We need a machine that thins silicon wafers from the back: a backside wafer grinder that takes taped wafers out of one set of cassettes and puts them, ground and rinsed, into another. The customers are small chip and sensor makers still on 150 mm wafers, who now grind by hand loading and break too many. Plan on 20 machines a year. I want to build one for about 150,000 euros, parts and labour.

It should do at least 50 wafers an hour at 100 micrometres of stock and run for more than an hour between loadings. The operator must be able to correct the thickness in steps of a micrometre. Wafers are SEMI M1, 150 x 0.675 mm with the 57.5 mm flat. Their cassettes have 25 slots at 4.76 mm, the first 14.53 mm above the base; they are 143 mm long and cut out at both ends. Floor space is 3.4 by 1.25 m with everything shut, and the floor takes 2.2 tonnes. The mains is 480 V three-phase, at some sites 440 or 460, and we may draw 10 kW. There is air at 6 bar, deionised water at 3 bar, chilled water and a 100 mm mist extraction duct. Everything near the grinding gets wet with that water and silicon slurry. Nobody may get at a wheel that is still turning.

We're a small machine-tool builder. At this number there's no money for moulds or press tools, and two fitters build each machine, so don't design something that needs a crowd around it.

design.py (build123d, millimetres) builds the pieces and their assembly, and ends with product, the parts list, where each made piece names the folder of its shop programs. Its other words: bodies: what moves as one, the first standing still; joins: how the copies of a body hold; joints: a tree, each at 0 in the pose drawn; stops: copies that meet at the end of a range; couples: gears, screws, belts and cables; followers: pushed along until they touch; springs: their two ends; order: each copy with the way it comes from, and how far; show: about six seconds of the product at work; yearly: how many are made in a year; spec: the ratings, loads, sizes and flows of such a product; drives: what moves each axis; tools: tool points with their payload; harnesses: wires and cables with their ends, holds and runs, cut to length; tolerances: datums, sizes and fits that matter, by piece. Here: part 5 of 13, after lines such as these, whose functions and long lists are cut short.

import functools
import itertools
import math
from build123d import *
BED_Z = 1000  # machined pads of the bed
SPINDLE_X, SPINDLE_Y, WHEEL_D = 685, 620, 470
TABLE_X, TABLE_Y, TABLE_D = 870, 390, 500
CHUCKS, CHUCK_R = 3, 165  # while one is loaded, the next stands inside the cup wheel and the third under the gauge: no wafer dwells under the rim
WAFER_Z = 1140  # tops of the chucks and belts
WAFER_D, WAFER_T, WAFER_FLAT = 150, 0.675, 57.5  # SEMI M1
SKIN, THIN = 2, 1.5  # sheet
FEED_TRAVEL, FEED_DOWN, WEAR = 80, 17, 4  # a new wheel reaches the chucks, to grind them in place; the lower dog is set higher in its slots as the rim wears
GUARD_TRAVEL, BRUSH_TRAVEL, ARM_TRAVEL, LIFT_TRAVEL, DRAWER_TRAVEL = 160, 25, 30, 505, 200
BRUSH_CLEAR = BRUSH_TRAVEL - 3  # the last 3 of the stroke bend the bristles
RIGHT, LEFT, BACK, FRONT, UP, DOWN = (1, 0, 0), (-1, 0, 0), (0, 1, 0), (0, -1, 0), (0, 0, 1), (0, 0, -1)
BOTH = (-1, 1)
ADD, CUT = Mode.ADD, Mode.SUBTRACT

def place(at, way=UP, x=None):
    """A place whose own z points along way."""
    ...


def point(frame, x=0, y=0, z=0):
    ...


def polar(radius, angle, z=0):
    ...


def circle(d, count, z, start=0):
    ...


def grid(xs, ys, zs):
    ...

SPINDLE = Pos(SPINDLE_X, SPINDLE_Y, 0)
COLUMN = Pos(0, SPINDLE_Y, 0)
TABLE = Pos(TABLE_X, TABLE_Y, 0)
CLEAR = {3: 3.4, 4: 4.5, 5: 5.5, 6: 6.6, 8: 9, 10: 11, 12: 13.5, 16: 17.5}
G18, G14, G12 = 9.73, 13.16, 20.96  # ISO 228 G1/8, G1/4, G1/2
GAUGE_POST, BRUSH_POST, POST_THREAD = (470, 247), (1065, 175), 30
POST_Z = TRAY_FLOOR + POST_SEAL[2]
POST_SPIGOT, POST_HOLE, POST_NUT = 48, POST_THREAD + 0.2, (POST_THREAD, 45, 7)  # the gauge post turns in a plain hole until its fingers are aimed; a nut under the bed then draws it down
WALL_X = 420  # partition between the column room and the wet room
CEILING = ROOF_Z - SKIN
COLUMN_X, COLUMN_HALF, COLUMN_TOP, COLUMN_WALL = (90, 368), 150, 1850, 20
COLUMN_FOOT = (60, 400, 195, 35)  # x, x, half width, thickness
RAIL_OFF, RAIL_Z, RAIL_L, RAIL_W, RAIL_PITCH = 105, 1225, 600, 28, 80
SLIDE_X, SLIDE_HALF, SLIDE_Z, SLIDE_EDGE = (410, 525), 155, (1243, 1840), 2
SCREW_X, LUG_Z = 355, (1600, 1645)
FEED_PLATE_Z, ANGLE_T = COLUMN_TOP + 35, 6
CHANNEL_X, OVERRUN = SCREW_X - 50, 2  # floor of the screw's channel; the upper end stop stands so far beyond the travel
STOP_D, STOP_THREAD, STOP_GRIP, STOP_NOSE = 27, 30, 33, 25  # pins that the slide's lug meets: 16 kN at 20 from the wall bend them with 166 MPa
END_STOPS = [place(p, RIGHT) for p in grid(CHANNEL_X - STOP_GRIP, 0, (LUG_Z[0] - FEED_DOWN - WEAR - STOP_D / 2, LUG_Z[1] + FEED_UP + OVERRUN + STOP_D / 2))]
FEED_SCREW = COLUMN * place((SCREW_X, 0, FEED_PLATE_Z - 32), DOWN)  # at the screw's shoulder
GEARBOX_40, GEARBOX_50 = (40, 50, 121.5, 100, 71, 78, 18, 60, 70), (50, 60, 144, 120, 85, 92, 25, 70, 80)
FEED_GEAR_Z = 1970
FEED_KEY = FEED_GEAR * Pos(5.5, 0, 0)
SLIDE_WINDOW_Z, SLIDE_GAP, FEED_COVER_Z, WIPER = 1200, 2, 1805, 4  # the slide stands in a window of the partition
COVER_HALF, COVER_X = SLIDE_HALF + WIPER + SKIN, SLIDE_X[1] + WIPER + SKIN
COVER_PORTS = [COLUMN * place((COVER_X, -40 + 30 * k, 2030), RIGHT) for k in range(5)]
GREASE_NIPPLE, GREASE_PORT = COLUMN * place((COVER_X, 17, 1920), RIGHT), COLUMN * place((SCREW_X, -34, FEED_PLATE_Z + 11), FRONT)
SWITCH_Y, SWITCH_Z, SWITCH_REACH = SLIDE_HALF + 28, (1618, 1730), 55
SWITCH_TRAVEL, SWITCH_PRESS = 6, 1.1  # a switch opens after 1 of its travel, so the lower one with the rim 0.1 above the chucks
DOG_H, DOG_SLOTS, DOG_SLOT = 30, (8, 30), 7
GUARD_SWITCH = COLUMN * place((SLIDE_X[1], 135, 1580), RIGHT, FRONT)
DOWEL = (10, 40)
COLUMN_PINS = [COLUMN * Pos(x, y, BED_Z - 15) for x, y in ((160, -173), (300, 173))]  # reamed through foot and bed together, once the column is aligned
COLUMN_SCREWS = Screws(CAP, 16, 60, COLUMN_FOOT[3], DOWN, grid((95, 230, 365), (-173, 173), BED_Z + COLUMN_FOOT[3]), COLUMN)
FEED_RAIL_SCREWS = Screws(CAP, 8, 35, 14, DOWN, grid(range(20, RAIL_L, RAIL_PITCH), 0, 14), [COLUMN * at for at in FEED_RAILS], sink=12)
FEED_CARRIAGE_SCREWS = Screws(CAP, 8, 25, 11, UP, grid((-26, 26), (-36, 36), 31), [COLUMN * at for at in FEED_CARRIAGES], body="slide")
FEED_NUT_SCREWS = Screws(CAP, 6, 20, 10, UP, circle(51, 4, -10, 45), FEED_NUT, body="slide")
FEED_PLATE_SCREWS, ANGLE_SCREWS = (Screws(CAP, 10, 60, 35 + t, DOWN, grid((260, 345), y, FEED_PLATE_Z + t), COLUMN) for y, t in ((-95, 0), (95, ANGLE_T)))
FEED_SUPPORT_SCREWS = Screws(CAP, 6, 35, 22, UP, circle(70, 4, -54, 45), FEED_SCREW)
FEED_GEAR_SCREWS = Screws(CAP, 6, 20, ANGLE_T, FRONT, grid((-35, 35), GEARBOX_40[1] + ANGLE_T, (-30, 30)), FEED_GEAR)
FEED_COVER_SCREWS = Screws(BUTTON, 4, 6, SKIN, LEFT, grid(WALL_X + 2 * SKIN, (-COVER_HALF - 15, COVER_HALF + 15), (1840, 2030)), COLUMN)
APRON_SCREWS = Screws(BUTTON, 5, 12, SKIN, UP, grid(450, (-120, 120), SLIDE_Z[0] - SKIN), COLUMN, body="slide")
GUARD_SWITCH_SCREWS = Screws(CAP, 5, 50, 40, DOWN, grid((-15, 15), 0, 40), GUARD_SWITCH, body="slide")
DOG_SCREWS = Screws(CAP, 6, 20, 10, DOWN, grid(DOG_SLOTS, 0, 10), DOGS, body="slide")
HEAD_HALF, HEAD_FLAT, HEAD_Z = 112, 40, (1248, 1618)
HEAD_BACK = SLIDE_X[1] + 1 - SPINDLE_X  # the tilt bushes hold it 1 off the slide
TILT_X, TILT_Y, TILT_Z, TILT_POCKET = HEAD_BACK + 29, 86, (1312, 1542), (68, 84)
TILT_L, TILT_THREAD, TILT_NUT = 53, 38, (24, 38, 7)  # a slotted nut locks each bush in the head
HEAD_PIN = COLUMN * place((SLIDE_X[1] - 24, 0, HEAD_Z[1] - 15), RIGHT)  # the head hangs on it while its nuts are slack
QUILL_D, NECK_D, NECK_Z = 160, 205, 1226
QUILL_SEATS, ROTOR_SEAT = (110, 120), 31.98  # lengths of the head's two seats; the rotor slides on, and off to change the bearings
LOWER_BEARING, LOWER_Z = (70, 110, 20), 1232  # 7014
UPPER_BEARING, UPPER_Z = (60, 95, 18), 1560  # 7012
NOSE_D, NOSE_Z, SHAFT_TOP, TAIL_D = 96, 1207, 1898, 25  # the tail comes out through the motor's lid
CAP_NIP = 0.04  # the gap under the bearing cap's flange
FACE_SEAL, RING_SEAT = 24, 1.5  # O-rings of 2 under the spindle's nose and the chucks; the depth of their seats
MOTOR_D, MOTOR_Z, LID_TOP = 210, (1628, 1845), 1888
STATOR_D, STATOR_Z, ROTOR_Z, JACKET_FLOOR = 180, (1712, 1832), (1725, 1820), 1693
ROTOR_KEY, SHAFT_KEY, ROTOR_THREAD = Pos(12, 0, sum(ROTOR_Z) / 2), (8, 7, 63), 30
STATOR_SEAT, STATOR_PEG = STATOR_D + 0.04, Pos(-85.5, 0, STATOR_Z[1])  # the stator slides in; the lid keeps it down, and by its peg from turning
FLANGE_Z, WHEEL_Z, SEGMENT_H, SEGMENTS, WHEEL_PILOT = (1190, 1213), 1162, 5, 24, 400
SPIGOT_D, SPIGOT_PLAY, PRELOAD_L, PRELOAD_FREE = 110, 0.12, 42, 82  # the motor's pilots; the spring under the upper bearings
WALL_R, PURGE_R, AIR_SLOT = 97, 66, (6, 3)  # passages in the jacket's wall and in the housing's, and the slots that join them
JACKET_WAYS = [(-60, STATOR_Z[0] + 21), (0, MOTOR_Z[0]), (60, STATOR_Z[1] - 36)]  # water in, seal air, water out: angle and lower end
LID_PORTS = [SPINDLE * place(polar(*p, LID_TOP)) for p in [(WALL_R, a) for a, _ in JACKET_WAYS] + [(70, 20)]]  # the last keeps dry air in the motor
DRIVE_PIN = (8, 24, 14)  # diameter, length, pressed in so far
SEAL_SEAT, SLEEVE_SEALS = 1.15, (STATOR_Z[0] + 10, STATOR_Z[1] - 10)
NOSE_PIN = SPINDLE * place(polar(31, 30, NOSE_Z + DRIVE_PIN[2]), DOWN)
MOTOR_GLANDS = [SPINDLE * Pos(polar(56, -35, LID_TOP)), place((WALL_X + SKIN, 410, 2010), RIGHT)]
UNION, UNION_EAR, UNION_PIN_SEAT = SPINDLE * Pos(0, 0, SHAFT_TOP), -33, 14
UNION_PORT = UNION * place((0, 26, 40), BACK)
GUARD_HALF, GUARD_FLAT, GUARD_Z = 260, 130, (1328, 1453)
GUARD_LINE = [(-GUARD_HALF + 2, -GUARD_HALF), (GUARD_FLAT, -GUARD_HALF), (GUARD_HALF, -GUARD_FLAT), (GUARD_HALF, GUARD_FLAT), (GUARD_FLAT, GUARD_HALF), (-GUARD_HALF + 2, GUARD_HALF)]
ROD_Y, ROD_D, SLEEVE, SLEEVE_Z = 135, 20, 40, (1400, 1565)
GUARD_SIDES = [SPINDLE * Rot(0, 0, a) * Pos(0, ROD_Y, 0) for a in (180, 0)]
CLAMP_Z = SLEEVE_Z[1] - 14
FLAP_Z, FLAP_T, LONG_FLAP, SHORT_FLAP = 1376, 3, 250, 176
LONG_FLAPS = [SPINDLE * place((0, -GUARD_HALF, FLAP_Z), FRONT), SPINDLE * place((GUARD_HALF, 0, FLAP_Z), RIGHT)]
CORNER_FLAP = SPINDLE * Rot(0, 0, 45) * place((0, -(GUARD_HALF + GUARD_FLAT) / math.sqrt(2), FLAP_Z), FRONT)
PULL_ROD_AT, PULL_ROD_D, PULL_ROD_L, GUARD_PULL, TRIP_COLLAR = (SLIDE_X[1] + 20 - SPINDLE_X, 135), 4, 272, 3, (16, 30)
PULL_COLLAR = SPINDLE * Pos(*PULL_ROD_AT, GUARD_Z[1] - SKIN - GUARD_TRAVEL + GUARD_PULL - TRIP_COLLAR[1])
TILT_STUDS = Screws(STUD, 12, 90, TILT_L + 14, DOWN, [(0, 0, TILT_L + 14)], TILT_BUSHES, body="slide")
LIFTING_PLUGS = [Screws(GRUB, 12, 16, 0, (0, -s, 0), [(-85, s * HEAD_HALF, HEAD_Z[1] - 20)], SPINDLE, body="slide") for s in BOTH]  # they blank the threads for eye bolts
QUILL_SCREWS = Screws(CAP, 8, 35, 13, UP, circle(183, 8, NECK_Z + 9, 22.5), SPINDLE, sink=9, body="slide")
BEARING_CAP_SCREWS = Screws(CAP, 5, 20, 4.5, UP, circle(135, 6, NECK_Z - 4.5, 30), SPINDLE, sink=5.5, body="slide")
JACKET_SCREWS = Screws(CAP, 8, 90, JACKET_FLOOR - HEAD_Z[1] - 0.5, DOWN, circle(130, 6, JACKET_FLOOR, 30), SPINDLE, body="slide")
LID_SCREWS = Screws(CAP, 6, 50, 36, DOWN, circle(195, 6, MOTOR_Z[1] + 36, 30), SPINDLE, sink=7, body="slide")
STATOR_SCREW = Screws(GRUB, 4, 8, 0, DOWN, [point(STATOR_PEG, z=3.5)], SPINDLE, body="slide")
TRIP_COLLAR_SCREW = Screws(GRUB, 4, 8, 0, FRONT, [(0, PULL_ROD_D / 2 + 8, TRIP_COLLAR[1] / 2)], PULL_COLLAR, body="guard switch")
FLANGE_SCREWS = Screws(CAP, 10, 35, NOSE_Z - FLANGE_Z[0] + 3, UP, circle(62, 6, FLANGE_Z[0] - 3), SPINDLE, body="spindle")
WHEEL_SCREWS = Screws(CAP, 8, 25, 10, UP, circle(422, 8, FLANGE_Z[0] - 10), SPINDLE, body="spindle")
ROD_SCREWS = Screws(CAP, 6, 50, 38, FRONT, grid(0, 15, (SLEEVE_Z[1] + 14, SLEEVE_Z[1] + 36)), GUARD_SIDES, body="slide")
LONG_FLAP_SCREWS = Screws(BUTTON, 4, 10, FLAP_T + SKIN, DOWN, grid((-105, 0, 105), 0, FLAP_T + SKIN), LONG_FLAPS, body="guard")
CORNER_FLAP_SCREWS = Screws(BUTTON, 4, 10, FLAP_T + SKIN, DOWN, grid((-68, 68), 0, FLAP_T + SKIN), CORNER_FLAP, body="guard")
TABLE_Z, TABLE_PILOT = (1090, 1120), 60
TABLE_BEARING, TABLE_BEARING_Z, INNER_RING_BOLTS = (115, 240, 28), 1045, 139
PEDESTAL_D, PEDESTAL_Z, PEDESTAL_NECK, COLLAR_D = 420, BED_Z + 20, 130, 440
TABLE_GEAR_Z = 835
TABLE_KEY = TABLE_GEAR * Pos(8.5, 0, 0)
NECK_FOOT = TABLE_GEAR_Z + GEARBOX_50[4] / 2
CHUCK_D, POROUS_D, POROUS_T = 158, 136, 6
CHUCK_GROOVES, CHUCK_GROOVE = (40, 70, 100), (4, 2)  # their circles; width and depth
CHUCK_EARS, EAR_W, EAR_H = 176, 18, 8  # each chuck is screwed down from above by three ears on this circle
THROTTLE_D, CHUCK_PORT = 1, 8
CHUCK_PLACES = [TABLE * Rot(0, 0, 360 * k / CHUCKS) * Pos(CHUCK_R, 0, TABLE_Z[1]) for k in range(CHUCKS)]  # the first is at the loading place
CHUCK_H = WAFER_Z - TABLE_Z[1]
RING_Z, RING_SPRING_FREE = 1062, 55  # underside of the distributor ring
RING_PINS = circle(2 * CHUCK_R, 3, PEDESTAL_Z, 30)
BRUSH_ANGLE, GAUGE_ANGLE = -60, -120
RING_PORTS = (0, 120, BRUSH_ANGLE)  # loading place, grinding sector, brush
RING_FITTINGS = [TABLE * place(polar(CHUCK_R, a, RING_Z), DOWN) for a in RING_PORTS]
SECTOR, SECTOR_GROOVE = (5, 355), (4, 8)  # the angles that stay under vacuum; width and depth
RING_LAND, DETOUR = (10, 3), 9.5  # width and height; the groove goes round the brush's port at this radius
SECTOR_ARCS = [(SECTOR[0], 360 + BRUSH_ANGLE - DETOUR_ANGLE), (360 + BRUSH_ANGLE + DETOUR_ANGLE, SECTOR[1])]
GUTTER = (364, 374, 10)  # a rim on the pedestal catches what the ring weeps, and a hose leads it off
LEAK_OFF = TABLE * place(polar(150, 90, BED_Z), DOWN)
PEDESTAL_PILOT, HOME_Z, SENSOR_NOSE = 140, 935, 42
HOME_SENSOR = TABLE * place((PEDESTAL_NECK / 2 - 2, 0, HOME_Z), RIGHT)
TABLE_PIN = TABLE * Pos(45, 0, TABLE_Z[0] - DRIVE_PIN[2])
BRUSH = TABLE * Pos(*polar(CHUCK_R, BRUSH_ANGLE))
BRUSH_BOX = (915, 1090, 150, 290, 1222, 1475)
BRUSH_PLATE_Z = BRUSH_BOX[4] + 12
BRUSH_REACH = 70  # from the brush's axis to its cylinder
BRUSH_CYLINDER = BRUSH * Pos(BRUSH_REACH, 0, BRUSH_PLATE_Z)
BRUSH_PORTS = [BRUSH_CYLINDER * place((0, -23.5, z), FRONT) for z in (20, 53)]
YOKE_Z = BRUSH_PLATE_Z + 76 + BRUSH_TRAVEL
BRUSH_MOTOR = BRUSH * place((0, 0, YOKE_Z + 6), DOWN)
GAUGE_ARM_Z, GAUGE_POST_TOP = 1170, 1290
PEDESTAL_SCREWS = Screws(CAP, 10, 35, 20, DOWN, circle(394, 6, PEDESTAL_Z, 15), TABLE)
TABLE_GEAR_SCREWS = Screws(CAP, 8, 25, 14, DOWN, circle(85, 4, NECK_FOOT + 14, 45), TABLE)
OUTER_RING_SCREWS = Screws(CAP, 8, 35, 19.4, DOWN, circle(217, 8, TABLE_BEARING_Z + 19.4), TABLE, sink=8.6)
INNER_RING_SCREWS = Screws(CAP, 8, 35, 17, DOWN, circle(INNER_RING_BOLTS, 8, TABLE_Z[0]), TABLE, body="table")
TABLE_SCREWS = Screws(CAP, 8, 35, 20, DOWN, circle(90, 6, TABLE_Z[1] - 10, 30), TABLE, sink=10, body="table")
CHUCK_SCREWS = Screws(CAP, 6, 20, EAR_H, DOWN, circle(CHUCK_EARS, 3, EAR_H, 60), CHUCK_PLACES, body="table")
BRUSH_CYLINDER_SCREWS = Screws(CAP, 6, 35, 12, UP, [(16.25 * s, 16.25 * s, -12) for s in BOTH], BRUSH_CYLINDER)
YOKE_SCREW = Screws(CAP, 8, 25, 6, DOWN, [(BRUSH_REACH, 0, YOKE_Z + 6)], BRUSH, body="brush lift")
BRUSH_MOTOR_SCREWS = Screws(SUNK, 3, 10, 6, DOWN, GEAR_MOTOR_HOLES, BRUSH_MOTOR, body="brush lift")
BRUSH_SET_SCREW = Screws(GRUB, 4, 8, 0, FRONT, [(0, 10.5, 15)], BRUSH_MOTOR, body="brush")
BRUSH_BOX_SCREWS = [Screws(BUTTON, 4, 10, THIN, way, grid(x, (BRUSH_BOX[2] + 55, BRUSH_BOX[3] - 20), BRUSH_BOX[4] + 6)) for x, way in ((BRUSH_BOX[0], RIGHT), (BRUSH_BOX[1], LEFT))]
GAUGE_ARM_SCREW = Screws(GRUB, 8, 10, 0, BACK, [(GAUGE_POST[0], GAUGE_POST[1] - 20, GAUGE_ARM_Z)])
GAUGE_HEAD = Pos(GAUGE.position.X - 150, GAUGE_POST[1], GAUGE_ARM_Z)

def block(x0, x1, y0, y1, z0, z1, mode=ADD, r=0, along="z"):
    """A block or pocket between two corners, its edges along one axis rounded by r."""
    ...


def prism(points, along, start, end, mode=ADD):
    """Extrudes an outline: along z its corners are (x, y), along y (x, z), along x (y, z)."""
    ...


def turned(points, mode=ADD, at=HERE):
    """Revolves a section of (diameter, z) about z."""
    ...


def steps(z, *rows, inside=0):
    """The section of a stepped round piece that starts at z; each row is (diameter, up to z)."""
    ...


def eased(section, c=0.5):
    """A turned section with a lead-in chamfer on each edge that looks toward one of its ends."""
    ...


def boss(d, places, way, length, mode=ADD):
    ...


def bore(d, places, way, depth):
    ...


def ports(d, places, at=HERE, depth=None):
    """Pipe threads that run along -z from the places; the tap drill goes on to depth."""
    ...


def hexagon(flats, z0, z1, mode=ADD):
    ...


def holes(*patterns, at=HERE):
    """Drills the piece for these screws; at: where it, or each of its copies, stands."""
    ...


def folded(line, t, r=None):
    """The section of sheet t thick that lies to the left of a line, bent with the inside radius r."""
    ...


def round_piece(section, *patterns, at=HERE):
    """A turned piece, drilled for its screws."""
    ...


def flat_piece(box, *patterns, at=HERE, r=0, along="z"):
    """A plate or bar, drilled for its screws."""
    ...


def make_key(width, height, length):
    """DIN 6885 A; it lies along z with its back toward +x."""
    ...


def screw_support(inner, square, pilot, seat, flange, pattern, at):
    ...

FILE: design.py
def make_feed_ball_screw():
    with BuildPart() as screw:
        turned(steps(-150, (17.98, -70), (20, 0), (25, 320)))
        add(FEED_SCREW.inverse() * FEED_KEY * make_key(6, 6, 50), mode=CUT)
    return screw.part


def make_feed_support():
    with BuildPart() as housing:
        add(screw_support(30, 68, 57, 30, 22, FEED_SUPPORT_SCREWS, FEED_SCREW))
        turned(steps(-19, (2, -10), (4, 0)), CUT, FEED_SCREW.inverse() * GREASE_PORT)
    return housing.part


def gearbox_case(size, servo, at, *patterns):
    """The output runs along z, the feet face +y, the motor's flange -x."""
    centres, feet, height, length, width, hub, d, spigot, flange = size
    with BuildPart() as case:
        block(-length / 2, length / 2, feet - height, feet, 12 - width / 2, width / 2 - 12, r=8)
        for y in (feet - 14, feet - height):
            block(-length / 2, length / 2, y, y + 14, -width / 2, width / 2)
        turned(steps(2 - hub / 2, (spigot - 0.04, -width / 2), (spigot + 32, width / 2), (spigot - 0.04, hub / 2 - 2)))
        boss(2.4 * servo[4], (-flange, -centres, 0), RIGHT, 30)
        block(-flange, 14 - flange, -centres - servo[0] / 2, servo[0] / 2 - centres, -servo[0] / 2, servo[0] / 2, r=4, along="x")
        bore(servo[2], (-flange, -centres, 0), RIGHT, 4)
        bore(1.5 * servo[4] + 0.1, (-flange, -centres, 0), RIGHT, flange + 40.05)
        bore(1.5 * servo[4] + 6.1, (11.95 - flange, -centres, 0), RIGHT, 10.1)
        bore(1.6 * d + 0.1, (0, 0, -hub), UP, 2 * hub)
        bore(2 * centres - 1.5 * servo[4] + 1, (0, 0, -10.05), UP, 20.1)
        holes(*patterns, at=at)
    return case.part


def gearbox_wheel(size, servo, key):
    centres, hub, d = size[0], size[5], size[6]
    with BuildPart() as wheel:
        turned(steps(-hub / 2, (1.6 * d, -10), (2 * centres - 1.5 * servo[4] - 0.4, 10), (1.6 * d, hub / 2), inside=d))
        block(0, d / 2 + 3.2, -key / 2, key / 2, -hub, hub, CUT)
    return wheel.part


def gearbox_worm(size, servo):
    """About the motor's flange."""
    with BuildPart() as worm:
        boss(1.5 * servo[4], (0, 0, 5), UP, size[8] + 35)
        boss(1.5 * servo[4] + 6, (0, 0, 12), UP, 10)
        bore(servo[4], (0, 0, 0), UP, servo[5] + 1)
        block(0, servo[4] / 2 + 2.3, -2.5, 2.5, 0, servo[5] + 1, CUT)
    return worm.part


def servo_sockets(size):
    """Power and encoder, along the motor."""
    return -0.55 * size[6], 20 - size[6]


def servo_case(size, pattern, at):
    square, bolts, spigot, flange, d, _, length = size
    with BuildPart() as case:
        block(-square / 2, square / 2, -square / 2, square / 2, -length, 0, r=3)
        bore(2.2 * pattern.d + 3, circle(bolts + 2, 4, -flange, 45), DOWN, length)
        with Locations((0, 0, -flange)):
            with PolarLocations(bolts / 2 + 10, 4, 45):
                Box(18, 30, length, align=(Align.CENTER, Align.CENTER, Align.MAX), mode=CUT)
        boss(spigot - 0.02, (0, 0, 0), UP, 3)
        for z in servo_sockets(size):
            block(-10, 10, square / 2, square / 2 + 10, z - 8, z + 8)
        bore(d + 0.1, (0, 0, 3), DOWN, 20)
        bore(2 * d + 0.1, (0, 0, -14.95), DOWN, 50.1)
        holes(pattern, at=at)
    return case.part


def servo_shaft(size):
    with BuildPart() as shaft:
        turned(steps(-65, (2 * size[4], -15), (size[4], size[5])))
        block(0, size[4] / 2 + 2, -2.5, 2.5, 8, size[5] - 2)  # its key
    return shaft.part


def make_gear_motor_case():
    with BuildPart() as case:
        turned(steps(-55, (34.5, -24), (37, 0)), at=Pos(0, -7, 0))
        boss(12, (0, 0, 0), UP, 6)
        turned(steps(-14.05, (10.1, -7.95), (6.1, 6)), CUT)
        holes(BRUSH_MOTOR_SCREWS, at=BRUSH_MOTOR)
    return case.part


def make_gear_motor_shaft():
    with BuildPart() as shaft:
        turned(steps(-14, (10, -8), (6, 21)))
        block(-3, 3, 2.5, 3, 9, 21, CUT)
    return shaft.part


def make_limit_switch():
    with BuildPart() as switch:
        block(-20, 20, -50, 20, 0, 40, r=3)
        turned(steps(20, (22, 32)), at=place((0, 0, 20), BACK))
        turned(steps(0, (14.1, 4 + SWITCH_TRAVEL), (10.1, 32)), CUT, place((0, 0, 20), BACK))
        holes(GUARD_SWITCH_SCREWS, at=GUARD_SWITCH)
    return switch.part


def make_guard_switch():
    with BuildPart() as switch:
        add(make_limit_switch())
        turned(steps(0, (14, 3), (8, 8), (12, 14)), at=place((-20, -22, 20), LEFT))  # its reset knob
    return switch.part


def make_switch_plunger(pulled=False):
    """The switch's spring holds it out; or in, if it is pulled by a rod."""
    foot = 0 if pulled else SWITCH_TRAVEL
    with BuildPart() as plunger:
        turned(steps(foot, (14, foot + 4), (10, SWITCH_REACH)))
        if pulled:
            boss(PULL_ROD_D, (0, 0, SWITCH_REACH), UP, PULL_ROD_L)
    return plunger.part


# ================================================================ column and feed
EYE_THREAD = steps(-28, (10.25, -24), (12, 0))  # M12 for an eye bolt


def make_column():
    (x0, x1), half, w = COLUMN_X, COLUMN_HALF, COLUMN_WALL
    with BuildPart() as column:
        block(x0, x1 - 4, -half, half, BED_Z, COLUMN_TOP, r=15)
        block(*COLUMN_FOOT[:2], -COLUMN_FOOT[2], COLUMN_FOOT[2], BED_Z, BED_Z + COLUMN_FOOT[3], r=15)
        for s in BOTH:  # rail seats
            block(x1 - 4, x1, s * RAIL_OFF - 26, s * RAIL_OFF + 26, RAIL_Z - 10, COLUMN_TOP)
        block(x1, x1 + 4, RAIL_OFF + RAIL_W / 2, RAIL_OFF + 26, RAIL_Z - 10, COLUMN_TOP)  # the master rail's shoulder
        block(CHANNEL_X, x1 + 20, -50, 50, RAIL_Z, COLUMN_TOP, CUT, r=12)
        inside = [(x0 + w, half - w, 10), (x1 - 28, half - w, 10), (x1 - 28, 50 + w, 10), (CHANNEL_X - w, 50 + w, 20)]
        prism(inside + [(x, -y, r) for x, y, r in inside[::-1]], "z", BED_Z, COLUMN_TOP - 30, CUT)
        block(x0 + w, x1 - 28, w - half, half - w, BED_Z, RAIL_Z - w, CUT, r=10)
        for levels in ((1150, 1350), (1530, 1760)):  # core openings
            block(x0, x0 + w, -70, 70, *levels, CUT, r=40, along="x")
        boss(56, [point(at, z=-2) for at in END_STOPS], RIGHT, w)
        for at in END_STOPS:
            turned(steps(-2, (44, 0), (STOP_THREAD, STOP_GRIP)), CUT, at)
        bore(60, (170, 0, COLUMN_TOP), DOWN, 30)
        bore(16, grid(215, (-95, 95), COLUMN_TOP), DOWN, 30)  # for eye bolts
        bore(10, [point(COLUMN.inverse() * at) for at in COLUMN_PINS], UP, 60)
        holes(COLUMN_SCREWS, FEED_RAIL_SCREWS, FEED_PLATE_SCREWS, ANGLE_SCREWS, at=COLUMN)
    return column.part


def make_feed_stop():  # M30 x 1.5
    with BuildPart() as stop:
        turned(eased(steps(-14, (42, 0), (STOP_THREAD - 2.5, 3), (STOP_THREAD, STOP_GRIP), (STOP_D, STOP_GRIP + STOP_NOSE)), 1))
        for s in BOTH:
            block(-21, 21, s * 18, s * 21, -14, 0, CUT)
    return stop.part


def make_slide():
    (x0, x1), (z0, z1) = SLIDE_X, SLIDE_Z
    with BuildPart() as slide:
        block(x0, x1, -SLIDE_HALF, SLIDE_HALF, z0, z1)
        chamfer(slide.edges().filter_by(Axis.Z), SLIDE_EDGE)
        block(x0 + 22, x1 - 32, 18 - SLIDE_HALF, SLIDE_HALF - 18, z0 + 20, z1, CUT, r=10)
        for z in (z0 + 60, LUG_Z[1] + 40):  # core openings
            block(x0, x0 + 22, -40, 40, z, z + 120, CUT, r=25, along="x")
        prism([(x0, -38), (SCREW_X - 35, -38, 15), (SCREW_X - 35, 38, 15), (x0, 38)], "z", *LUG_Z)  # the ball nut's lug
        bore(40, (SCREW_X, 0, LUG_Z[0]), UP, 50)
        for s in BOTH:
            turned(EYE_THREAD, CUT, Pos(x1 - 16, 110 * s, z1))
            bore(8.5, grid(x1 - 12, s * SLIDE_HALF, TILT_Z), (0, -s, 0), 20)  # for the dial gauge's post, while the head is tilted
        bore(5.5, (x1, 132, 1515), LEFT, 10)
        bore(DOWEL[0], (x1, 0, HEAD_PIN.position.Z), LEFT, 32)
        holes(FEED_CARRIAGE_SCREWS, FEED_NUT_SCREWS, TILT_STUDS, APRON_SCREWS, GUARD_SWITCH_SCREWS, DOG_SCREWS, at=COLUMN)
    return slide.part


def make_feed_bracket():
    with BuildPart() as bracket:
        block(235, SLIDE_X[0] - 8, -115, 115, COLUMN_TOP, FEED_PLATE_Z, r=15)
        bore(57, (SCREW_X, 0, COLUMN_TOP), UP, 35)
        holes(FEED_PLATE_SCREWS, ANGLE_SCREWS, FEED_SUPPORT_SCREWS, at=COLUMN)
    return bracket.part


def make_torque_arm():  # the gearbox rides on the screw's end, and this angle keeps it from turning
    y, top = GEARBOX_40[1], FEED_GEAR_Z + 45
    with BuildPart() as arm:
        prism(folded([(y, top), (y, FEED_PLATE_Z), (115, FEED_PLATE_Z)], ANGLE_T, 8), "x", 242, SLIDE_X[0] - 8)
        prism([(242, FEED_PLATE_Z + 40), (SCREW_X - 50, top), (242, top)], "y", y, y + ANGLE_T, CUT)
        holes(ANGLE_SCREWS, FEED_GEAR_SCREWS, at=COLUMN)
    return arm.part


def make_feed_cover():
    with BuildPart() as cover:
        x, h = WALL_X + 2 * SKIN, COVER_HALF
        prism(folded([(x, -h - 26), (x, -h), (COVER_X, -h), (COVER_X, h), (x, h), (x, h + 26)], SKIN), "z", FEED_COVER_Z, CEILING - 1)
        bore(14.2, [point(COLUMN.inverse() * at) for at in COVER_PORTS], LEFT, SKIN)
        bore(12.2, point(COLUMN.inverse() * GREASE_NIPPLE), LEFT, SKIN)
        holes(FEED_COVER_SCREWS, at=COLUMN)
    return cover.part


def make_port_bar():  # one nut for the five unions
    with BuildPart() as bar:
        block(-75, 75, -12.5, 12.5, -SKIN - 6, -SKIN)
        bore(14, [point(COVER_PORTS[2].inverse() * at) for at in COVER_PORTS], DOWN, SKIN + 6)
    return bar.part


def make_slide_wiper():
    with BuildPart() as wiper:
        x, h = SLIDE_X[1] + WIPER, SLIDE_HALF + WIPER
        prism(folded([(WALL_X + 8, -h), (x, -h), (x, h), (WALL_X + 8, h)], WIPER - 0.1, 3), "z", FEED_COVER_Z - 12, FEED_COVER_Z + 13)
    return wiper.part


def make_way_seal():
    """It sits on the partition's edge, and its two lips wipe the slide's side."""
    half = [(SKIN / 2, SLIDE_GAP), (SKIN / 2, 7.5), (4, 7.5), (5, 0.1), (3.5, 0.1), (2.5, 1)]
    with BuildPart() as seal:
        prism(half + [(-x, y) for x, y in half[::-1]], "z", 1, FEED_COVER_Z - SLIDE_WINDOW_Z - 1)
    return seal.part


def make_way_apron():
    with BuildPart() as apron:
        prism(folded([(465, SLIDE_Z[0]), (WALL_X + 8, SLIDE_Z[0]), (WALL_X + 8, 1050)], SKIN), "y", -SLIDE_HALF - 10, SLIDE_HALF + 10)
        holes(APRON_SCREWS, at=COLUMN)
    return apron.part


def make_trip_dog():
    with BuildPart() as dog:
        prism([(-40, 0), (40, 0), (40, 10), (-10, 10, 7), (-10, 38), (-40, 38)], "y", -DOG_H / 2, DOG_H / 2)
        with BuildSketch():
            with Locations(*grid(DOG_SLOTS, 0, 0)):
                SlotCenterToCenter(2 * WEAR, DOG_SLOT, rotation=90)
        extrude(amount=10, mode=CUT)
    return dog.part


# ================================================================ head, spindle, wheel and guard
def make_head():
    h, f = HEAD_HALF, HEAD_FLAT
    with BuildPart() as head:
        prism([(HEAD_BACK, -h), (f, -h), (h, -f), (h, f), (f, h), (HEAD_BACK, h)], "z", *HEAD_Z)
        turned(steps(HEAD_Z[0], (QUILL_D, HEAD_Z[0] + QUILL_SEATS[0]), (QUILL_D + 8, HEAD_Z[1] - QUILL_SEATS[1]), (QUILL_D, HEAD_Z[1])), CUT)
        block(HEAD_BACK, -105, -50, 50, HEAD_Z[0] + 30, HEAD_Z[1] - 30, CUT, r=20, along="x")  # cored out
        for s in BOTH:
            for z in TILT_Z:
                block(TILT_X, TILT_X + TILT_POCKET[0], s * 62, s * h, z - TILT_POCKET[1] / 2, z + TILT_POCKET[1] / 2, CUT, r=8, along="y")
        bore(24, grid(HEAD_BACK, (-TILT_Y, TILT_Y), TILT_Z), RIGHT, 30)
        bore(DOWEL[0] + 0.1, (HEAD_BACK, 0, HEAD_PIN.position.Z), RIGHT, 20)
        for plug in LIFTING_PLUGS:
            turned(EYE_THREAD, CUT, SPINDLE.inverse() * plug.seats[0][0])
        holes(QUILL_SCREWS, ROD_SCREWS, at=SPINDLE)
    return head.part


def make_rating_plate():
    return flat_piece((-40, 40, -14, 14, 0, 0.8), r=2)


def make_tilt_bush():
    """Hollow push screw, M24 x 1.5, turned by a tommy bar; the stud through it clamps it to the slide."""
    with BuildPart() as bush:
        turned(eased(steps(0, (24, TILT_THREAD), (21.5, TILT_THREAD + 3), (44, TILT_L), inside=13.5), 1))
        for angle in range(0, 360, 60):
            bore(6, polar(22, angle, TILT_L - 6), polar(-1, angle), 10)
    return bush.part


def make_spindle_housing():
    seat, top = LOWER_Z + 2 * LOWER_BEARING[2], HEAD_Z[1] + 0.5
    outside = steps(NECK_Z, (NECK_D, HEAD_Z[0]), (QUILL_D - 0.02, top), (SPIGOT_D - SPIGOT_PLAY, top + 3))
    inside = steps(NECK_Z, (LOWER_BEARING[1], seat), (100, seat + 28), (80, UPPER_Z - PRELOAD_L), (UPPER_BEARING[1], top + 3))
    with BuildPart() as housing:
        turned(eased(outside[1:-1] + inside[-2:0:-1]))
        bore(5, (PURGE_R, 0, top), DOWN, top - NECK_Z)  # seal air
        holes(QUILL_SCREWS, BEARING_CAP_SCREWS, JACKET_SCREWS, at=SPINDLE)
    return housing.part


def air_slot(x0, x1, z):
    with BuildSketch(Plane.XY.offset(z - AIR_SLOT[1]), mode=Mode.PRIVATE) as slot:
        SlotCenterPoint(((x0 + x1) / 2, 0), (x1, 0), AIR_SLOT[0])
    extrude(slot.sketch, amount=10, mode=CUT)


def make_bearing_cap():  # the seal air comes in by the slot, and leaves by the narrow gap round the nose
    """The spigot is ground to suit the measured pair of bearings, so that the screws clamp their outer rings."""
    gap, spigot, flange = NOSE_D + 0.6, LOWER_BEARING[1] - 0.1, NECK_Z - CAP_NIP
    with BuildPart() as cap:
        turned(eased([(gap, NECK_Z - 10), (160, NECK_Z - 10), (160, flange), (spigot, flange), (spigot, LOWER_Z), (100, LOWER_Z), (100, NECK_Z), (gap, NECK_Z)]))
        air_slot(NOSE_D / 2 - 4, PURGE_R, NECK_Z)
        holes(BEARING_CAP_SCREWS, at=SPINDLE)
    return cap.part


def make_preload_spring():  # it lifts the floating bearings with 250 N
    return round_piece(steps(0, (UPPER_BEARING[1] - 1, PRELOAD_L), inside=UPPER_BEARING[1] - 13))

def make_spindle_shaft():  # bearing seats k5
    low, high = LOWER_Z + 2 * LOWER_BEARING[2], UPPER_Z + 2 * UPPER_BEARING[2]
    lower, upper = ([(d + 0.01, z - 1), (d - 3, z + 3), (d, z + 21)] for d, z in ((LOWER_BEARING[0], low), (UPPER_BEARING[0], high)))  # seat, relief, thread
    rotor = (ROTOR_SEAT, ROTOR_Z[1] - 2), (ROTOR_THREAD - 2.5, ROTOR_Z[1] + 1), (ROTOR_THREAD, ROTOR_Z[1] + 10)
    with BuildPart() as shaft:
        turned(eased(steps(NOSE_Z, (NOSE_D - 0.02, LOWER_Z - 2), (82, LOWER_Z), *lower, (67, UPPER_Z), *upper, (57, ROTOR_Z[0]), *rotor, (TAIL_D, SHAFT_TOP)), 0.7))
        add(ROTOR_KEY * make_key(*SHAFT_KEY), mode=CUT)
        turned(steps(NOSE_Z, (10, SHAFT_TOP - 24), (14.5, SHAFT_TOP - 20), (16, SHAFT_TOP)), CUT)
        bore(DRIVE_PIN[0], point(SPINDLE.inverse() * NOSE_PIN, z=-1), DOWN, DRIVE_PIN[1])
        holes(FLANGE_SCREWS, at=SPINDLE)
    return shaft.part


def make_motor_ring():
    z0, z1 = HEAD_Z[1] + 0.5, MOTOR_Z[0]
    with BuildPart() as ring:
        turned(eased([(SPIGOT_D, z0), (MOTOR_D + 2, z0), (MOTOR_D + 2, z1), (SPIGOT_D - SPIGOT_PLAY, z1), (SPIGOT_D - SPIGOT_PLAY, z1 + 3), (100, z1 + 3), (100, z0 + 3.5), (SPIGOT_D, z0 + 3.5)]))
        air_slot(PURGE_R, WALL_R, z1)
        bore(5, (PURGE_R, 0, z0), UP, z1 - z0)
        holes(JACKET_SCREWS, at=SPINDLE)
    return ring.part


def make_motor_jacket():
    z0, z1 = MOTOR_Z
    d = STATOR_SEAT  # its mouth and the water holes are relieved at 15 to 20 degrees, so that the O-rings pass unharmed
    inside = [*steps(z0, (SPIGOT_D, JACKET_FLOOR), (STATOR_D - 10, STATOR_Z[0]))[1:-1], (d, STATOR_Z[0])]
    inside += [p for _, z in JACKET_WAYS if z > z0 for p in ((d, z - 1), (d + 1.5, z + 2), (d + 1.5, z + 10), (d, z + 13))] + [(d, z1 - 4), (d + 2.2, z1)]
    with BuildPart() as jacket:
        turned(eased([(MOTOR_D, z0), (MOTOR_D, z1)] + inside[::-1]))
        for angle, end in JACKET_WAYS:
            turned(steps(end - 3, (5, z1 - SEAL_SEAT), (9.4, z1)), CUT, Pos(polar(WALL_R, angle)))
            if end > z0:  # drilled aslant from the open end
                bore(4, polar(WALL_R, angle, end), polar(-1, angle, 1), 15)
        holes(JACKET_SCREWS, LID_SCREWS, at=SPINDLE)
    return jacket.part


def make_motor_lid():
    foot = STATOR_Z[1] + 0.4
    with BuildPart() as lid:
        turned([(0, LID_TOP), (MOTOR_D - 2, LID_TOP), (MOTOR_D, LID_TOP - 1), (MOTOR_D, MOTOR_Z[1]), (STATOR_D - 0.05, MOTOR_Z[1]), (STATOR_D - 0.05, foot), (163, foot), (163, LID_TOP - 20), (0, LID_TOP - 20)])
        bore(TAIL_D + 1, (0, 0, LID_TOP), DOWN, 20)
        bore(CLEAR[4], point(STATOR_PEG), UP, 6)
        bore(DOWEL[0], (UNION_EAR, 0, LID_TOP), DOWN, UNION_PIN_SEAT + 1)
        bore(20, point(SPINDLE.inverse() * MOTOR_GLANDS[0]), DOWN, 20)
        ports(G18, LID_PORTS, SPINDLE)
        bore(5, [point(SPINDLE.inverse() * at) for at in LID_PORTS], DOWN, LID_TOP - MOTOR_Z[1])
        holes(LID_SCREWS, at=SPINDLE)
    return lid.part


def make_stator():
    """In its cooling sleeve, whose ribs lead the water to and fro."""
    z0, z1 = STATOR_Z
    with BuildPart() as stator:
        turned(steps(z0 - 8, (160, z0), (STATOR_D, z1), (160, z1 + 15), inside=100))
        for k in range(4):
            z = z0 + 20 + 21 * k
            turned(steps(z, (STATOR_D, z + 16), inside=STATOR_D - 8), CUT)
            if k:
                block((-1) ** k * (STATOR_D / 2 - 3.5), (-1) ** k * STATOR_D, -30, 30, z - 5, z, CUT)
        for z in SLEEVE_SEALS:
            turned(steps(z - 2, (STATOR_D, z + 2), inside=STATOR_D - 4.8), CUT)
        holes(STATOR_SCREW, at=SPINDLE)
        bore(5, circle(STATOR_D - 11, 2, z1, 90), DOWN, 7)  # M5, to draw it out
    return stator.part


def make_rotor():
    width, height, _ = SHAFT_KEY
    with BuildPart() as rotor:
        turned(steps(ROTOR_Z[0], (98, ROTOR_Z[1]), inside=round(ROTOR_SEAT)))
        block(0, ROTOR_KEY.position.X + height + 0.3, -width / 2, width / 2, *ROTOR_Z, CUT)
    return rotor.part


def make_union_housing():
    """It rides on its rotor, outside the motor; a pin in its ear keeps it from turning. What its seal weeps leaves by the two cross holes."""
    with BuildPart() as housing:
        turned(steps(10, (40, 50)))
        block(UNION_EAR - 9, 0, -9, 9, 10, 15, r=6)
        boss(18, point(UNION.inverse() * UNION_PORT), FRONT, 10)
        turned(steps(10, (16.1, 13.95), (24.1, 30.05), (6, 43)), CUT)
        ports(G18, [UNION_PORT], UNION, 26)
        bore(3, (-20, 0, 26), RIGHT, 40)
        bore(DOWEL[0] + 0.2, (UNION_EAR, 0, 10), UP, 5)
    return housing.part


def make_union_rotor():
    with BuildPart() as rotor:
        turned(steps(-16, (16, 14), (24, 30)))
        hexagon(24, 0, 8)
        bore(6, (0, 0, -16), UP, 46)
    return rotor.part


def make_v_ring():  # it flings water off the shaft, and its lip shuts the gap in the lid
    d = TAIL_D - 0.4
    return round_piece([(d, 6), (d + 8, 6), (d + 8, 2.5), (d + 3, 2.5), (d + 9, 0.6), (d + 8.6, 0), (d, 2)])


def make_wheel_flange():
    z0, z1 = FLANGE_Z
    with BuildPart() as flange:
        turned(eased([(0, z0 - 3), (WHEEL_PILOT - 0.04, z0 - 3), (WHEEL_PILOT - 0.04, z0), (WHEEL_D, z0), (WHEEL_D, z1 - 1), (WHEEL_D - 2, z1), (NOSE_D, z1), (NOSE_D, NOSE_Z), (0, NOSE_Z)]))
        bore(20, (0, 0, NOSE_Z), DOWN, 20)
        bore(FACE_SEAL + 4, (0, 0, NOSE_Z), DOWN, RING_SEAT)
        bore(8, circle(340, 6, z1, 45), DOWN, z1 - z0 + 3)  # M8 for balancing screws
        bore(DRIVE_PIN[0] + 0.1, point(SPINDLE.inverse() * NOSE_PIN), DOWN, 40)
        holes(FLANGE_SCREWS, WHEEL_SCREWS, at=SPINDLE)
    return flange.part


def make_water_spreader():
    """Its six jets throw the coolant between the screw heads to the wheel's rim."""
    with BuildPart() as spreader:
        turned(eased(steps(-14, (36, 0), (17.5, 3), (20, 16)), 1))
        bore(10, (0, 0, -10), UP, 26)
        for angle in range(30, 360, 60):
            bore(3, (0, 0, -6), polar(1, angle), 18)
    return spreader.part


def make_wheel_body():
    top = FLANGE_Z[0]
    with BuildPart() as body:
        turned(eased([(WHEEL_PILOT, top), (WHEEL_D, top), (WHEEL_D, top - 15), (WHEEL_D - 10, top - 17), (WHEEL_D - 10, WHEEL_Z), (WHEEL_D - 30, WHEEL_Z), (WHEEL_D - 30, top - 10), (WHEEL_PILOT, top - 10)]))
        for angle in (50, 65):  # balancing holes
            bore(6, polar(WHEEL_D / 2 - 5, angle, WHEEL_Z + 7), polar(-1, angle), 3)
        holes(WHEEL_SCREWS, at=SPINDLE)
    return body.part


def make_diamond_rim():
    """The slots between its segments let the coolant out."""
    with BuildPart() as rim:
        turned(steps(-SEGMENT_H, (WHEEL_D - 12, 0), inside=WHEEL_D - 22))
        with Locations((0, 0, -SEGMENT_H)):
            with PolarLocations(WHEEL_D / 2 - 8.5, SEGMENTS):
                Box(12, 8, 2 * WEAR, mode=CUT)
    return rim.part


def make_guard_wall():
    with BuildPart() as wall:
        prism(folded(GUARD_LINE, SKIN), "z", GUARD_Z[0], GUARD_Z[1] - SKIN)
        block(5 - LONG_FLAP / 2, GUARD_HALF, -GUARD_HALF, LONG_FLAP / 2 - 5, GUARD_Z[0], FLAP_Z - 14, CUT)  # the wafers pass under the flaps
        holes(LONG_FLAP_SCREWS, CORNER_FLAP_SCREWS, at=SPINDLE)
    return wall.part


def make_guard_top():
    h, f, side = HEAD_HALF + 3, HEAD_FLAT + 2, SLIDE_HALF + 4
    half = [(-GUARD_HALF, side), (HEAD_BACK + 3, side), (HEAD_BACK + 3, h), (-SLEEVE / 2, h), (-SLEEVE / 2, ROD_Y + SLEEVE / 2), (SLEEVE / 2, ROD_Y + SLEEVE / 2), (SLEEVE / 2, h), (f, h), (h, f)]
    with BuildPart() as top:
        prism([GUARD_LINE[0], *[(*p, 2 * SKIN) for p in GUARD_LINE[1:-1]], GUARD_LINE[-1]], "z", GUARD_Z[1] - SKIN, GUARD_Z[1])
        prism(half + [(x, -y) for x, y in half[::-1]], "z", *GUARD_Z, CUT)
        block(HEAD_BACK - 5, PULL_ROD_AT[0] + 3.5, PULL_ROD_AT[1] - 3.5, PULL_ROD_AT[1] + 3.5, *GUARD_Z, CUT, r=3)
    return top.part


def make_guard_sleeve():
    with BuildPart() as sleeve:
        block(-SLEEVE / 2, SLEEVE / 2, -SLEEVE / 2, SLEEVE / 2, *SLEEVE_Z)
        bore(ROD_D, (0, 0, SLEEVE_Z[0]), UP, SLEEVE_Z[1] - SLEEVE_Z[0])
        bore(8, (0, SLEEVE / 2, CLAMP_Z), FRONT, SLEEVE / 2)
    return sleeve.part


def make_trip_collar():
    return round_piece(steps(0, TRIP_COLLAR, inside=PULL_ROD_D + 0.1), TRIP_COLLAR_SCREW, at=PULL_COLLAR)


def make_guard_rod():
    low = SLEEVE_Z[0] - GUARD_TRAVEL
    return round_piece(eased(steps(low - 12, (25, low), (ROD_D - 0.1, SLEEVE_Z[1] + 50)), 1), ROD_SCREWS, at=GUARD_SIDES[1])


def make_rod_bracket():
    with BuildPart() as bracket:
        prism([(-15, HEAD_HALF - ROD_Y), (15, HEAD_HALF - ROD_Y), (15, 15, 8), (-15, 15, 8)], "z", SLEEVE_Z[1], SLEEVE_Z[1] + 50)
        bore(ROD_D, (0, 0, SLEEVE_Z[1]), UP, 50)
        holes(ROD_SCREWS, at=GUARD_SIDES[1])
    return bracket.part


def make_tommy_screw():
    with BuildPart() as screw:
        turned(steps(0, (8, 18), (14, 34)))
        boss(8, (-25, 0, 27), RIGHT, 50)
    return screw.part


def make_long_flap():
    return flat_piece((-LONG_FLAP / 2, LONG_FLAP / 2, -50, 10, 0, FLAP_T), LONG_FLAP_SCREWS, at=LONG_FLAPS[0])


def make_long_flap_strip():
    return flat_piece((-LONG_FLAP / 2, LONG_FLAP / 2, -12, 12, FLAP_T, FLAP_T + SKIN), LONG_FLAP_SCREWS, at=LONG_FLAPS[0], r=2)


def make_corner_flap():
    return flat_piece((-SHORT_FLAP / 2, SHORT_FLAP / 2, -50, 10, 0, FLAP_T), CORNER_FLAP_SCREWS, at=CORNER_FLAP)


def make_corner_flap_strip():
    return flat_piece((-SHORT_FLAP / 2, SHORT_FLAP / 2, -12, 12, FLAP_T, FLAP_T + SKIN), CORNER_FLAP_SCREWS, at=CORNER_FLAP, r=2)


# ================================================================ table, chuck brush and gauge
def make_pedestal():
    with BuildPart() as pedestal:
        turned(steps(NECK_FOOT, (PEDESTAL_NECK, BED_Z - 12), (PEDESTAL_PILOT - 0.04, BED_Z), (PEDESTAL_D, PEDESTAL_Z), (270, TABLE_BEARING_Z + 12)))
        turned(steps(PEDESTAL_Z, (GUTTER[1], PEDESTAL_Z + GUTTER[2]), inside=GUTTER[0]))
        ports(G18, [LEAK_OFF], TABLE, PEDESTAL_Z - BED_Z)
        bore(22, point(TABLE.inverse() * HOME_SENSOR), RIGHT, 5)
        turned(steps(NECK_FOOT, (GEARBOX_50[7], NECK_FOOT + 14), (104, PEDESTAL_Z), (194, TABLE_BEARING_Z), (TABLE_BEARING[1], TABLE_Z[0])), CUT)
        bore(25, [polar(CHUCK_R, a, BED_Z) for a in RING_PORTS], UP, 20)
        bore(10, RING_PINS, DOWN, 20)
        bore(16, circle(2 * CHUCK_R - 10, 2, PEDESTAL_Z, 60), DOWN, 20)  # for eye bolts
        bore(12, point(TABLE.inverse() * HOME_SENSOR), LEFT, 20)
        holes(PEDESTAL_SCREWS, TABLE_GEAR_SCREWS, OUTER_RING_SCREWS, at=TABLE)
    return pedestal.part


def make_barrel_sensor():
    return round_piece(steps(-SENSOR_NOSE, (10.5, 2 - SENSOR_NOSE), (12, 15), (10, 25)))


def make_table_bearing_ring(inner):
    with BuildPart() as ring:
        d, outside, width = TABLE_BEARING
        race = [(177.5, 0), (177.5, 6), (193.5, 14), (177.5, 22), (177.5, width)]
        turned([(d, 0), *race, (d, width)] if inner else [(outside, 0), *[(x + 0.2, z) for x, z in race], (outside, width)])
        holes(INNER_RING_SCREWS if inner else OUTER_RING_SCREWS, at=TABLE * Pos(0, 0, TABLE_BEARING_Z))
    return ring.part


def make_table_shaft():
    top = TABLE_BEARING_Z + TABLE_BEARING[2]
    with BuildPart() as shaft:
        turned(eased(steps(TABLE_GEAR_Z - 44, (24.98, NECK_FOOT + 10), (40, top - 12), (TABLE_BEARING[0] - 0.02, top), (160, TABLE_Z[0]), (TABLE_PILOT - 0.02, TABLE_Z[0] + 6)), 1))
        bore(14, (16, 0, HOME_Z), RIGHT, 4)  # the mark that the home sensor reads
        bore(DRIVE_PIN[0], point(TABLE.inverse() * TABLE_PIN, z=-1), UP, DRIVE_PIN[1])
        add(TABLE.inverse() * TABLE_KEY * make_key(8, 7, 63), mode=CUT)
        holes(INNER_RING_SCREWS, TABLE_SCREWS, at=TABLE)
    return shaft.part


def make_table():
    z0, z1 = TABLE_Z
    with BuildPart() as table:
        turned([(0, z0 + 7), (TABLE_PILOT, z0 + 7), (TABLE_PILOT, z0), (TABLE_D - 16, z0), (TABLE_D - 16, z0 - 20), (TABLE_D, z0 - 20), (TABLE_D, z1 - 2), (TABLE_D - 4, z1), (0, z1)])
        turned(steps(z0, (INNER_RING_BOLTS + 15, z0 + 9), inside=INNER_RING_BOLTS - 15), CUT)  # room for the heads on the shaft's flange
        bore(SECTOR_GROOVE[0], circle(2 * CHUCK_R, CHUCKS, z0), UP, z1 - z0)
        bore(12, (0, 0, z0), UP, z1 - z0)
        bore(DRIVE_PIN[0] + 0.1, point(TABLE.inverse() * TABLE_PIN), UP, DRIVE_PIN[1] + 2)
        holes(TABLE_SCREWS, CHUCK_SCREWS, at=TABLE)
    return table.part


def make_chuck():  # for a SEMI M1 wafer of 150
    floor, (w, deep), reach = CHUCK_H - POROUS_T, CHUCK_GROOVE, CHUCK_GROOVES[-1] / 2
    with BuildPart() as chuck:
        with BuildSketch() as foot:
            Circle(CHUCK_D / 2 + 1)
            with PolarLocations(CHUCK_EARS / 4, 3, 60):
                SlotCenterToCenter(CHUCK_EARS / 2, EAR_W)
            fillet([v for v in foot.vertices() if abs(math.hypot(v.X, v.Y) - CHUCK_D / 2 - 1) < 0.01 and abs(v.Y) > 1], 7)
        extrude(amount=EAR_H)
        turned([(0, 0), (CHUCK_D, 0), (CHUCK_D, CHUCK_H), (POROUS_D, CHUCK_H), (POROUS_D, floor), (0, floor)])
        turned(steps(0, (FACE_SEAL + 4, RING_SEAT), (THROTTLE_D, RING_SEAT + 3), (CHUCK_PORT, floor)), CUT)
        for d in CHUCK_GROOVES:  # ring and radial grooves spread the suction
            turned(steps(floor - deep, (d + w, floor), inside=d - w), CUT)
        block(-reach, reach, -w / 2, w / 2, floor - deep, floor, CUT)
        block(-w / 2, w / 2, -reach, reach, floor - deep, floor, CUT)
        holes(CHUCK_SCREWS, at=CHUCK_PLACES[0])
    return chuck.part


def make_porous_plate():
    return round_piece(steps(CHUCK_H - POROUS_T, (POROUS_D - 0.2, CHUCK_H)))


def make_wafer():
    with BuildPart() as wafer:
        boss(WAFER_D, (0, 0, 0), UP, WAFER_T)
        block(math.sqrt(WAFER_D**2 - WAFER_FLAT**2) / 2, WAFER_D, -WAFER_D, WAFER_D, 0, 1, CUT)
    return wafer.part


def make_distributor():
    """Sprung against the table's underside: a long groove keeps vacuum on the wafers all the way round. Loading place and brush have ports of their own, for suction and back-flush."""
    top, (land, rise), (width, depth), brush = TABLE_Z[0], RING_LAND, SECTOR_GROOVE, polar(CHUCK_R, BRUSH_ANGLE)
    with BuildPart() as ring:
        turned(steps(RING_Z, (2 * CHUCK_R + 30, top - rise), inside=2 * CHUCK_R - 30))
        with BuildSketch(Plane.XY.offset(top)):
            Circle(CHUCK_R + land / 2)
            Circle(CHUCK_R - land / 2, mode=CUT)
            with Locations(brush):
                Circle(DETOUR + land / 2)
        extrude(amount=-rise)
        fillet([edge for edge in ring.edges().filter_by(Axis.Z) if abs(abs(math.hypot(*list(edge.center())[:2]) - CHUCK_R) - land / 2) < 0.01 and edge.center().Y < -1], 8)
        with BuildSketch(Plane.XY.offset(top)):
            with Locations(brush):
                Circle(DETOUR + width / 2)
                Circle(DETOUR - width / 2, mode=CUT)
            for start, end in SECTOR_ARCS:
                with BuildLine(mode=Mode.PRIVATE) as middle:
                    CenterArc((0, 0), CHUCK_R, start, end - start)
                SlotArc(middle.edge(), width)
        extrude(amount=-depth, mode=CUT)
        bore(width, [polar(CHUCK_R, a, RING_Z) for a in RING_PORTS[::2]], UP, top - RING_Z)
        bore(6, polar(CHUCK_R, RING_PORTS[1], RING_Z), UP, top - RING_Z - depth + 2)
        ports(G18, RING_FITTINGS, TABLE)
        bore(10.2, [(x, y, RING_Z) for x, y, _ in RING_PINS], UP, 20)
    return ring.part


def make_hose_plug():
    return round_piece([(8, -12), (24, -12), (27, -6), (27, 0), (31, 0), (31, 2), (8, 2)])


def make_distributor_spring():
    return round_piece(steps(0, (15, RING_Z - PEDESTAL_Z), inside=11))


def make_brush_post():  # hollow, for the brush's hoses and cable
    top, d = BRUSH_BOX[4] - POST_Z, POST_THREAD
    return round_piece([(20, -25), (d - 2, -25), *steps(-24, (d, -4), (d - 2.5, 0), (40, top), (d - 0.05, top + 9), (d - 2.5, top + 12), (d, top + 20))[1:-1], (d - 2, top + 21), (20, top + 21)])


def make_brush_plate():
    x0, x1, y0, y1, z0, _ = BRUSH_BOX
    with BuildPart() as plate:
        block(x0 + THIN, x1 - THIN, y0 + THIN + 0.5, y1 - THIN - 0.5, z0, BRUSH_PLATE_Z, r=4)
        bore(22, point(BRUSH, z=z0), UP, 12)
        bore(POST_THREAD, (*BRUSH_POST, z0), UP, 12)
        holes(BRUSH_CYLINDER_SCREWS, *BRUSH_BOX_SCREWS)
    return plate.part


def make_brush_cover():
    x0, x1, y0, y1, z0, z1 = BRUSH_BOX
    with BuildPart() as cover:
        prism(folded([(x0, y1 - THIN), (x0, y0), (x1, y0), (x1, y1 - THIN)], THIN), "z", z0, z1 - 2 * THIN)
        holes(*BRUSH_BOX_SCREWS)
    return cover.part


def make_brush_cover_lid():
    x0, x1, y0, y1, z0, z1 = BRUSH_BOX
    with BuildPart() as lid:
        prism(folded([(y1, z0), (y1, z1), (y0, z1)], THIN), "x", x0, x1)
    return lid.part


def make_brush_cylinder():
    with BuildPart() as body:
        block(-23.5, 23.5, -23.5, 23.5, 0, 69, r=4)
        turned(steps(20, (32.1, 55), (12.1, 69)), CUT)
        bore(4, [point(BRUSH_CYLINDER.inverse() * at) for at in BRUSH_PORTS], BACK, 10)
        holes(BRUSH_CYLINDER_SCREWS, at=BRUSH_CYLINDER)
    return body.part


def make_brush_piston():
    return round_piece(steps(20 + BRUSH_TRAVEL, (32, 30 + BRUSH_TRAVEL), (12, 76 + BRUSH_TRAVEL)), YOKE_SCREW, at=BRUSH_CYLINDER)


def make_brush_yoke():
    with BuildPart() as yoke:
        block(-25, BRUSH_REACH + 15, -20, 30, YOKE_Z, YOKE_Z + 6, r=5)
        bore(12.2, (0, 0, YOKE_Z), UP, 6)
        holes(YOKE_SCREW, BRUSH_MOTOR_SCREWS, at=BRUSH)
    return yoke.part


def make_brush_spindle():
    top = WAFER_Z + BRUSH_CLEAR + 28
    with BuildPart() as spindle:
        turned(eased(steps(top - 14, (10, top - 3), (7.5, top), (15.95, YOKE_Z - 2)), 1))
        bore(6, (0, 0, YOKE_Z), DOWN, 17)
        holes(BRUSH_SET_SCREW, at=BRUSH)
    return spindle.part


def make_brush():
    return round_piece([(60, 0), (140, 0), (136, 16), (140, 16), (140, 24), (36, 24), (36, 28), (10, 28), (10, 12), (60, 12)])


def make_gauge_post():
    with BuildPart() as post:
        top = GAUGE_POST_TOP - POST_Z
        turned(eased(steps(-POST_SPIGOT, (POST_THREAD, 16 - POST_SPIGOT), (POST_THREAD - 2.5, 20 - POST_SPIGOT), (POST_THREAD, 0), (40, top)), 1))
        bore(20, (-20, 0, GAUGE_ARM_Z - POST_Z), RIGHT, 40)
        turned(steps(top - 22, (10.25, top - 18), (12, top)), CUT)
        holes(GAUGE_ARM_SCREW, at=Pos(*GAUGE_POST, POST_Z))
    return post.part


def make_gauge_arm():
    return round_piece(steps(-25, (19.95, GAUGE_HEAD.position.X - GAUGE_POST[0])))
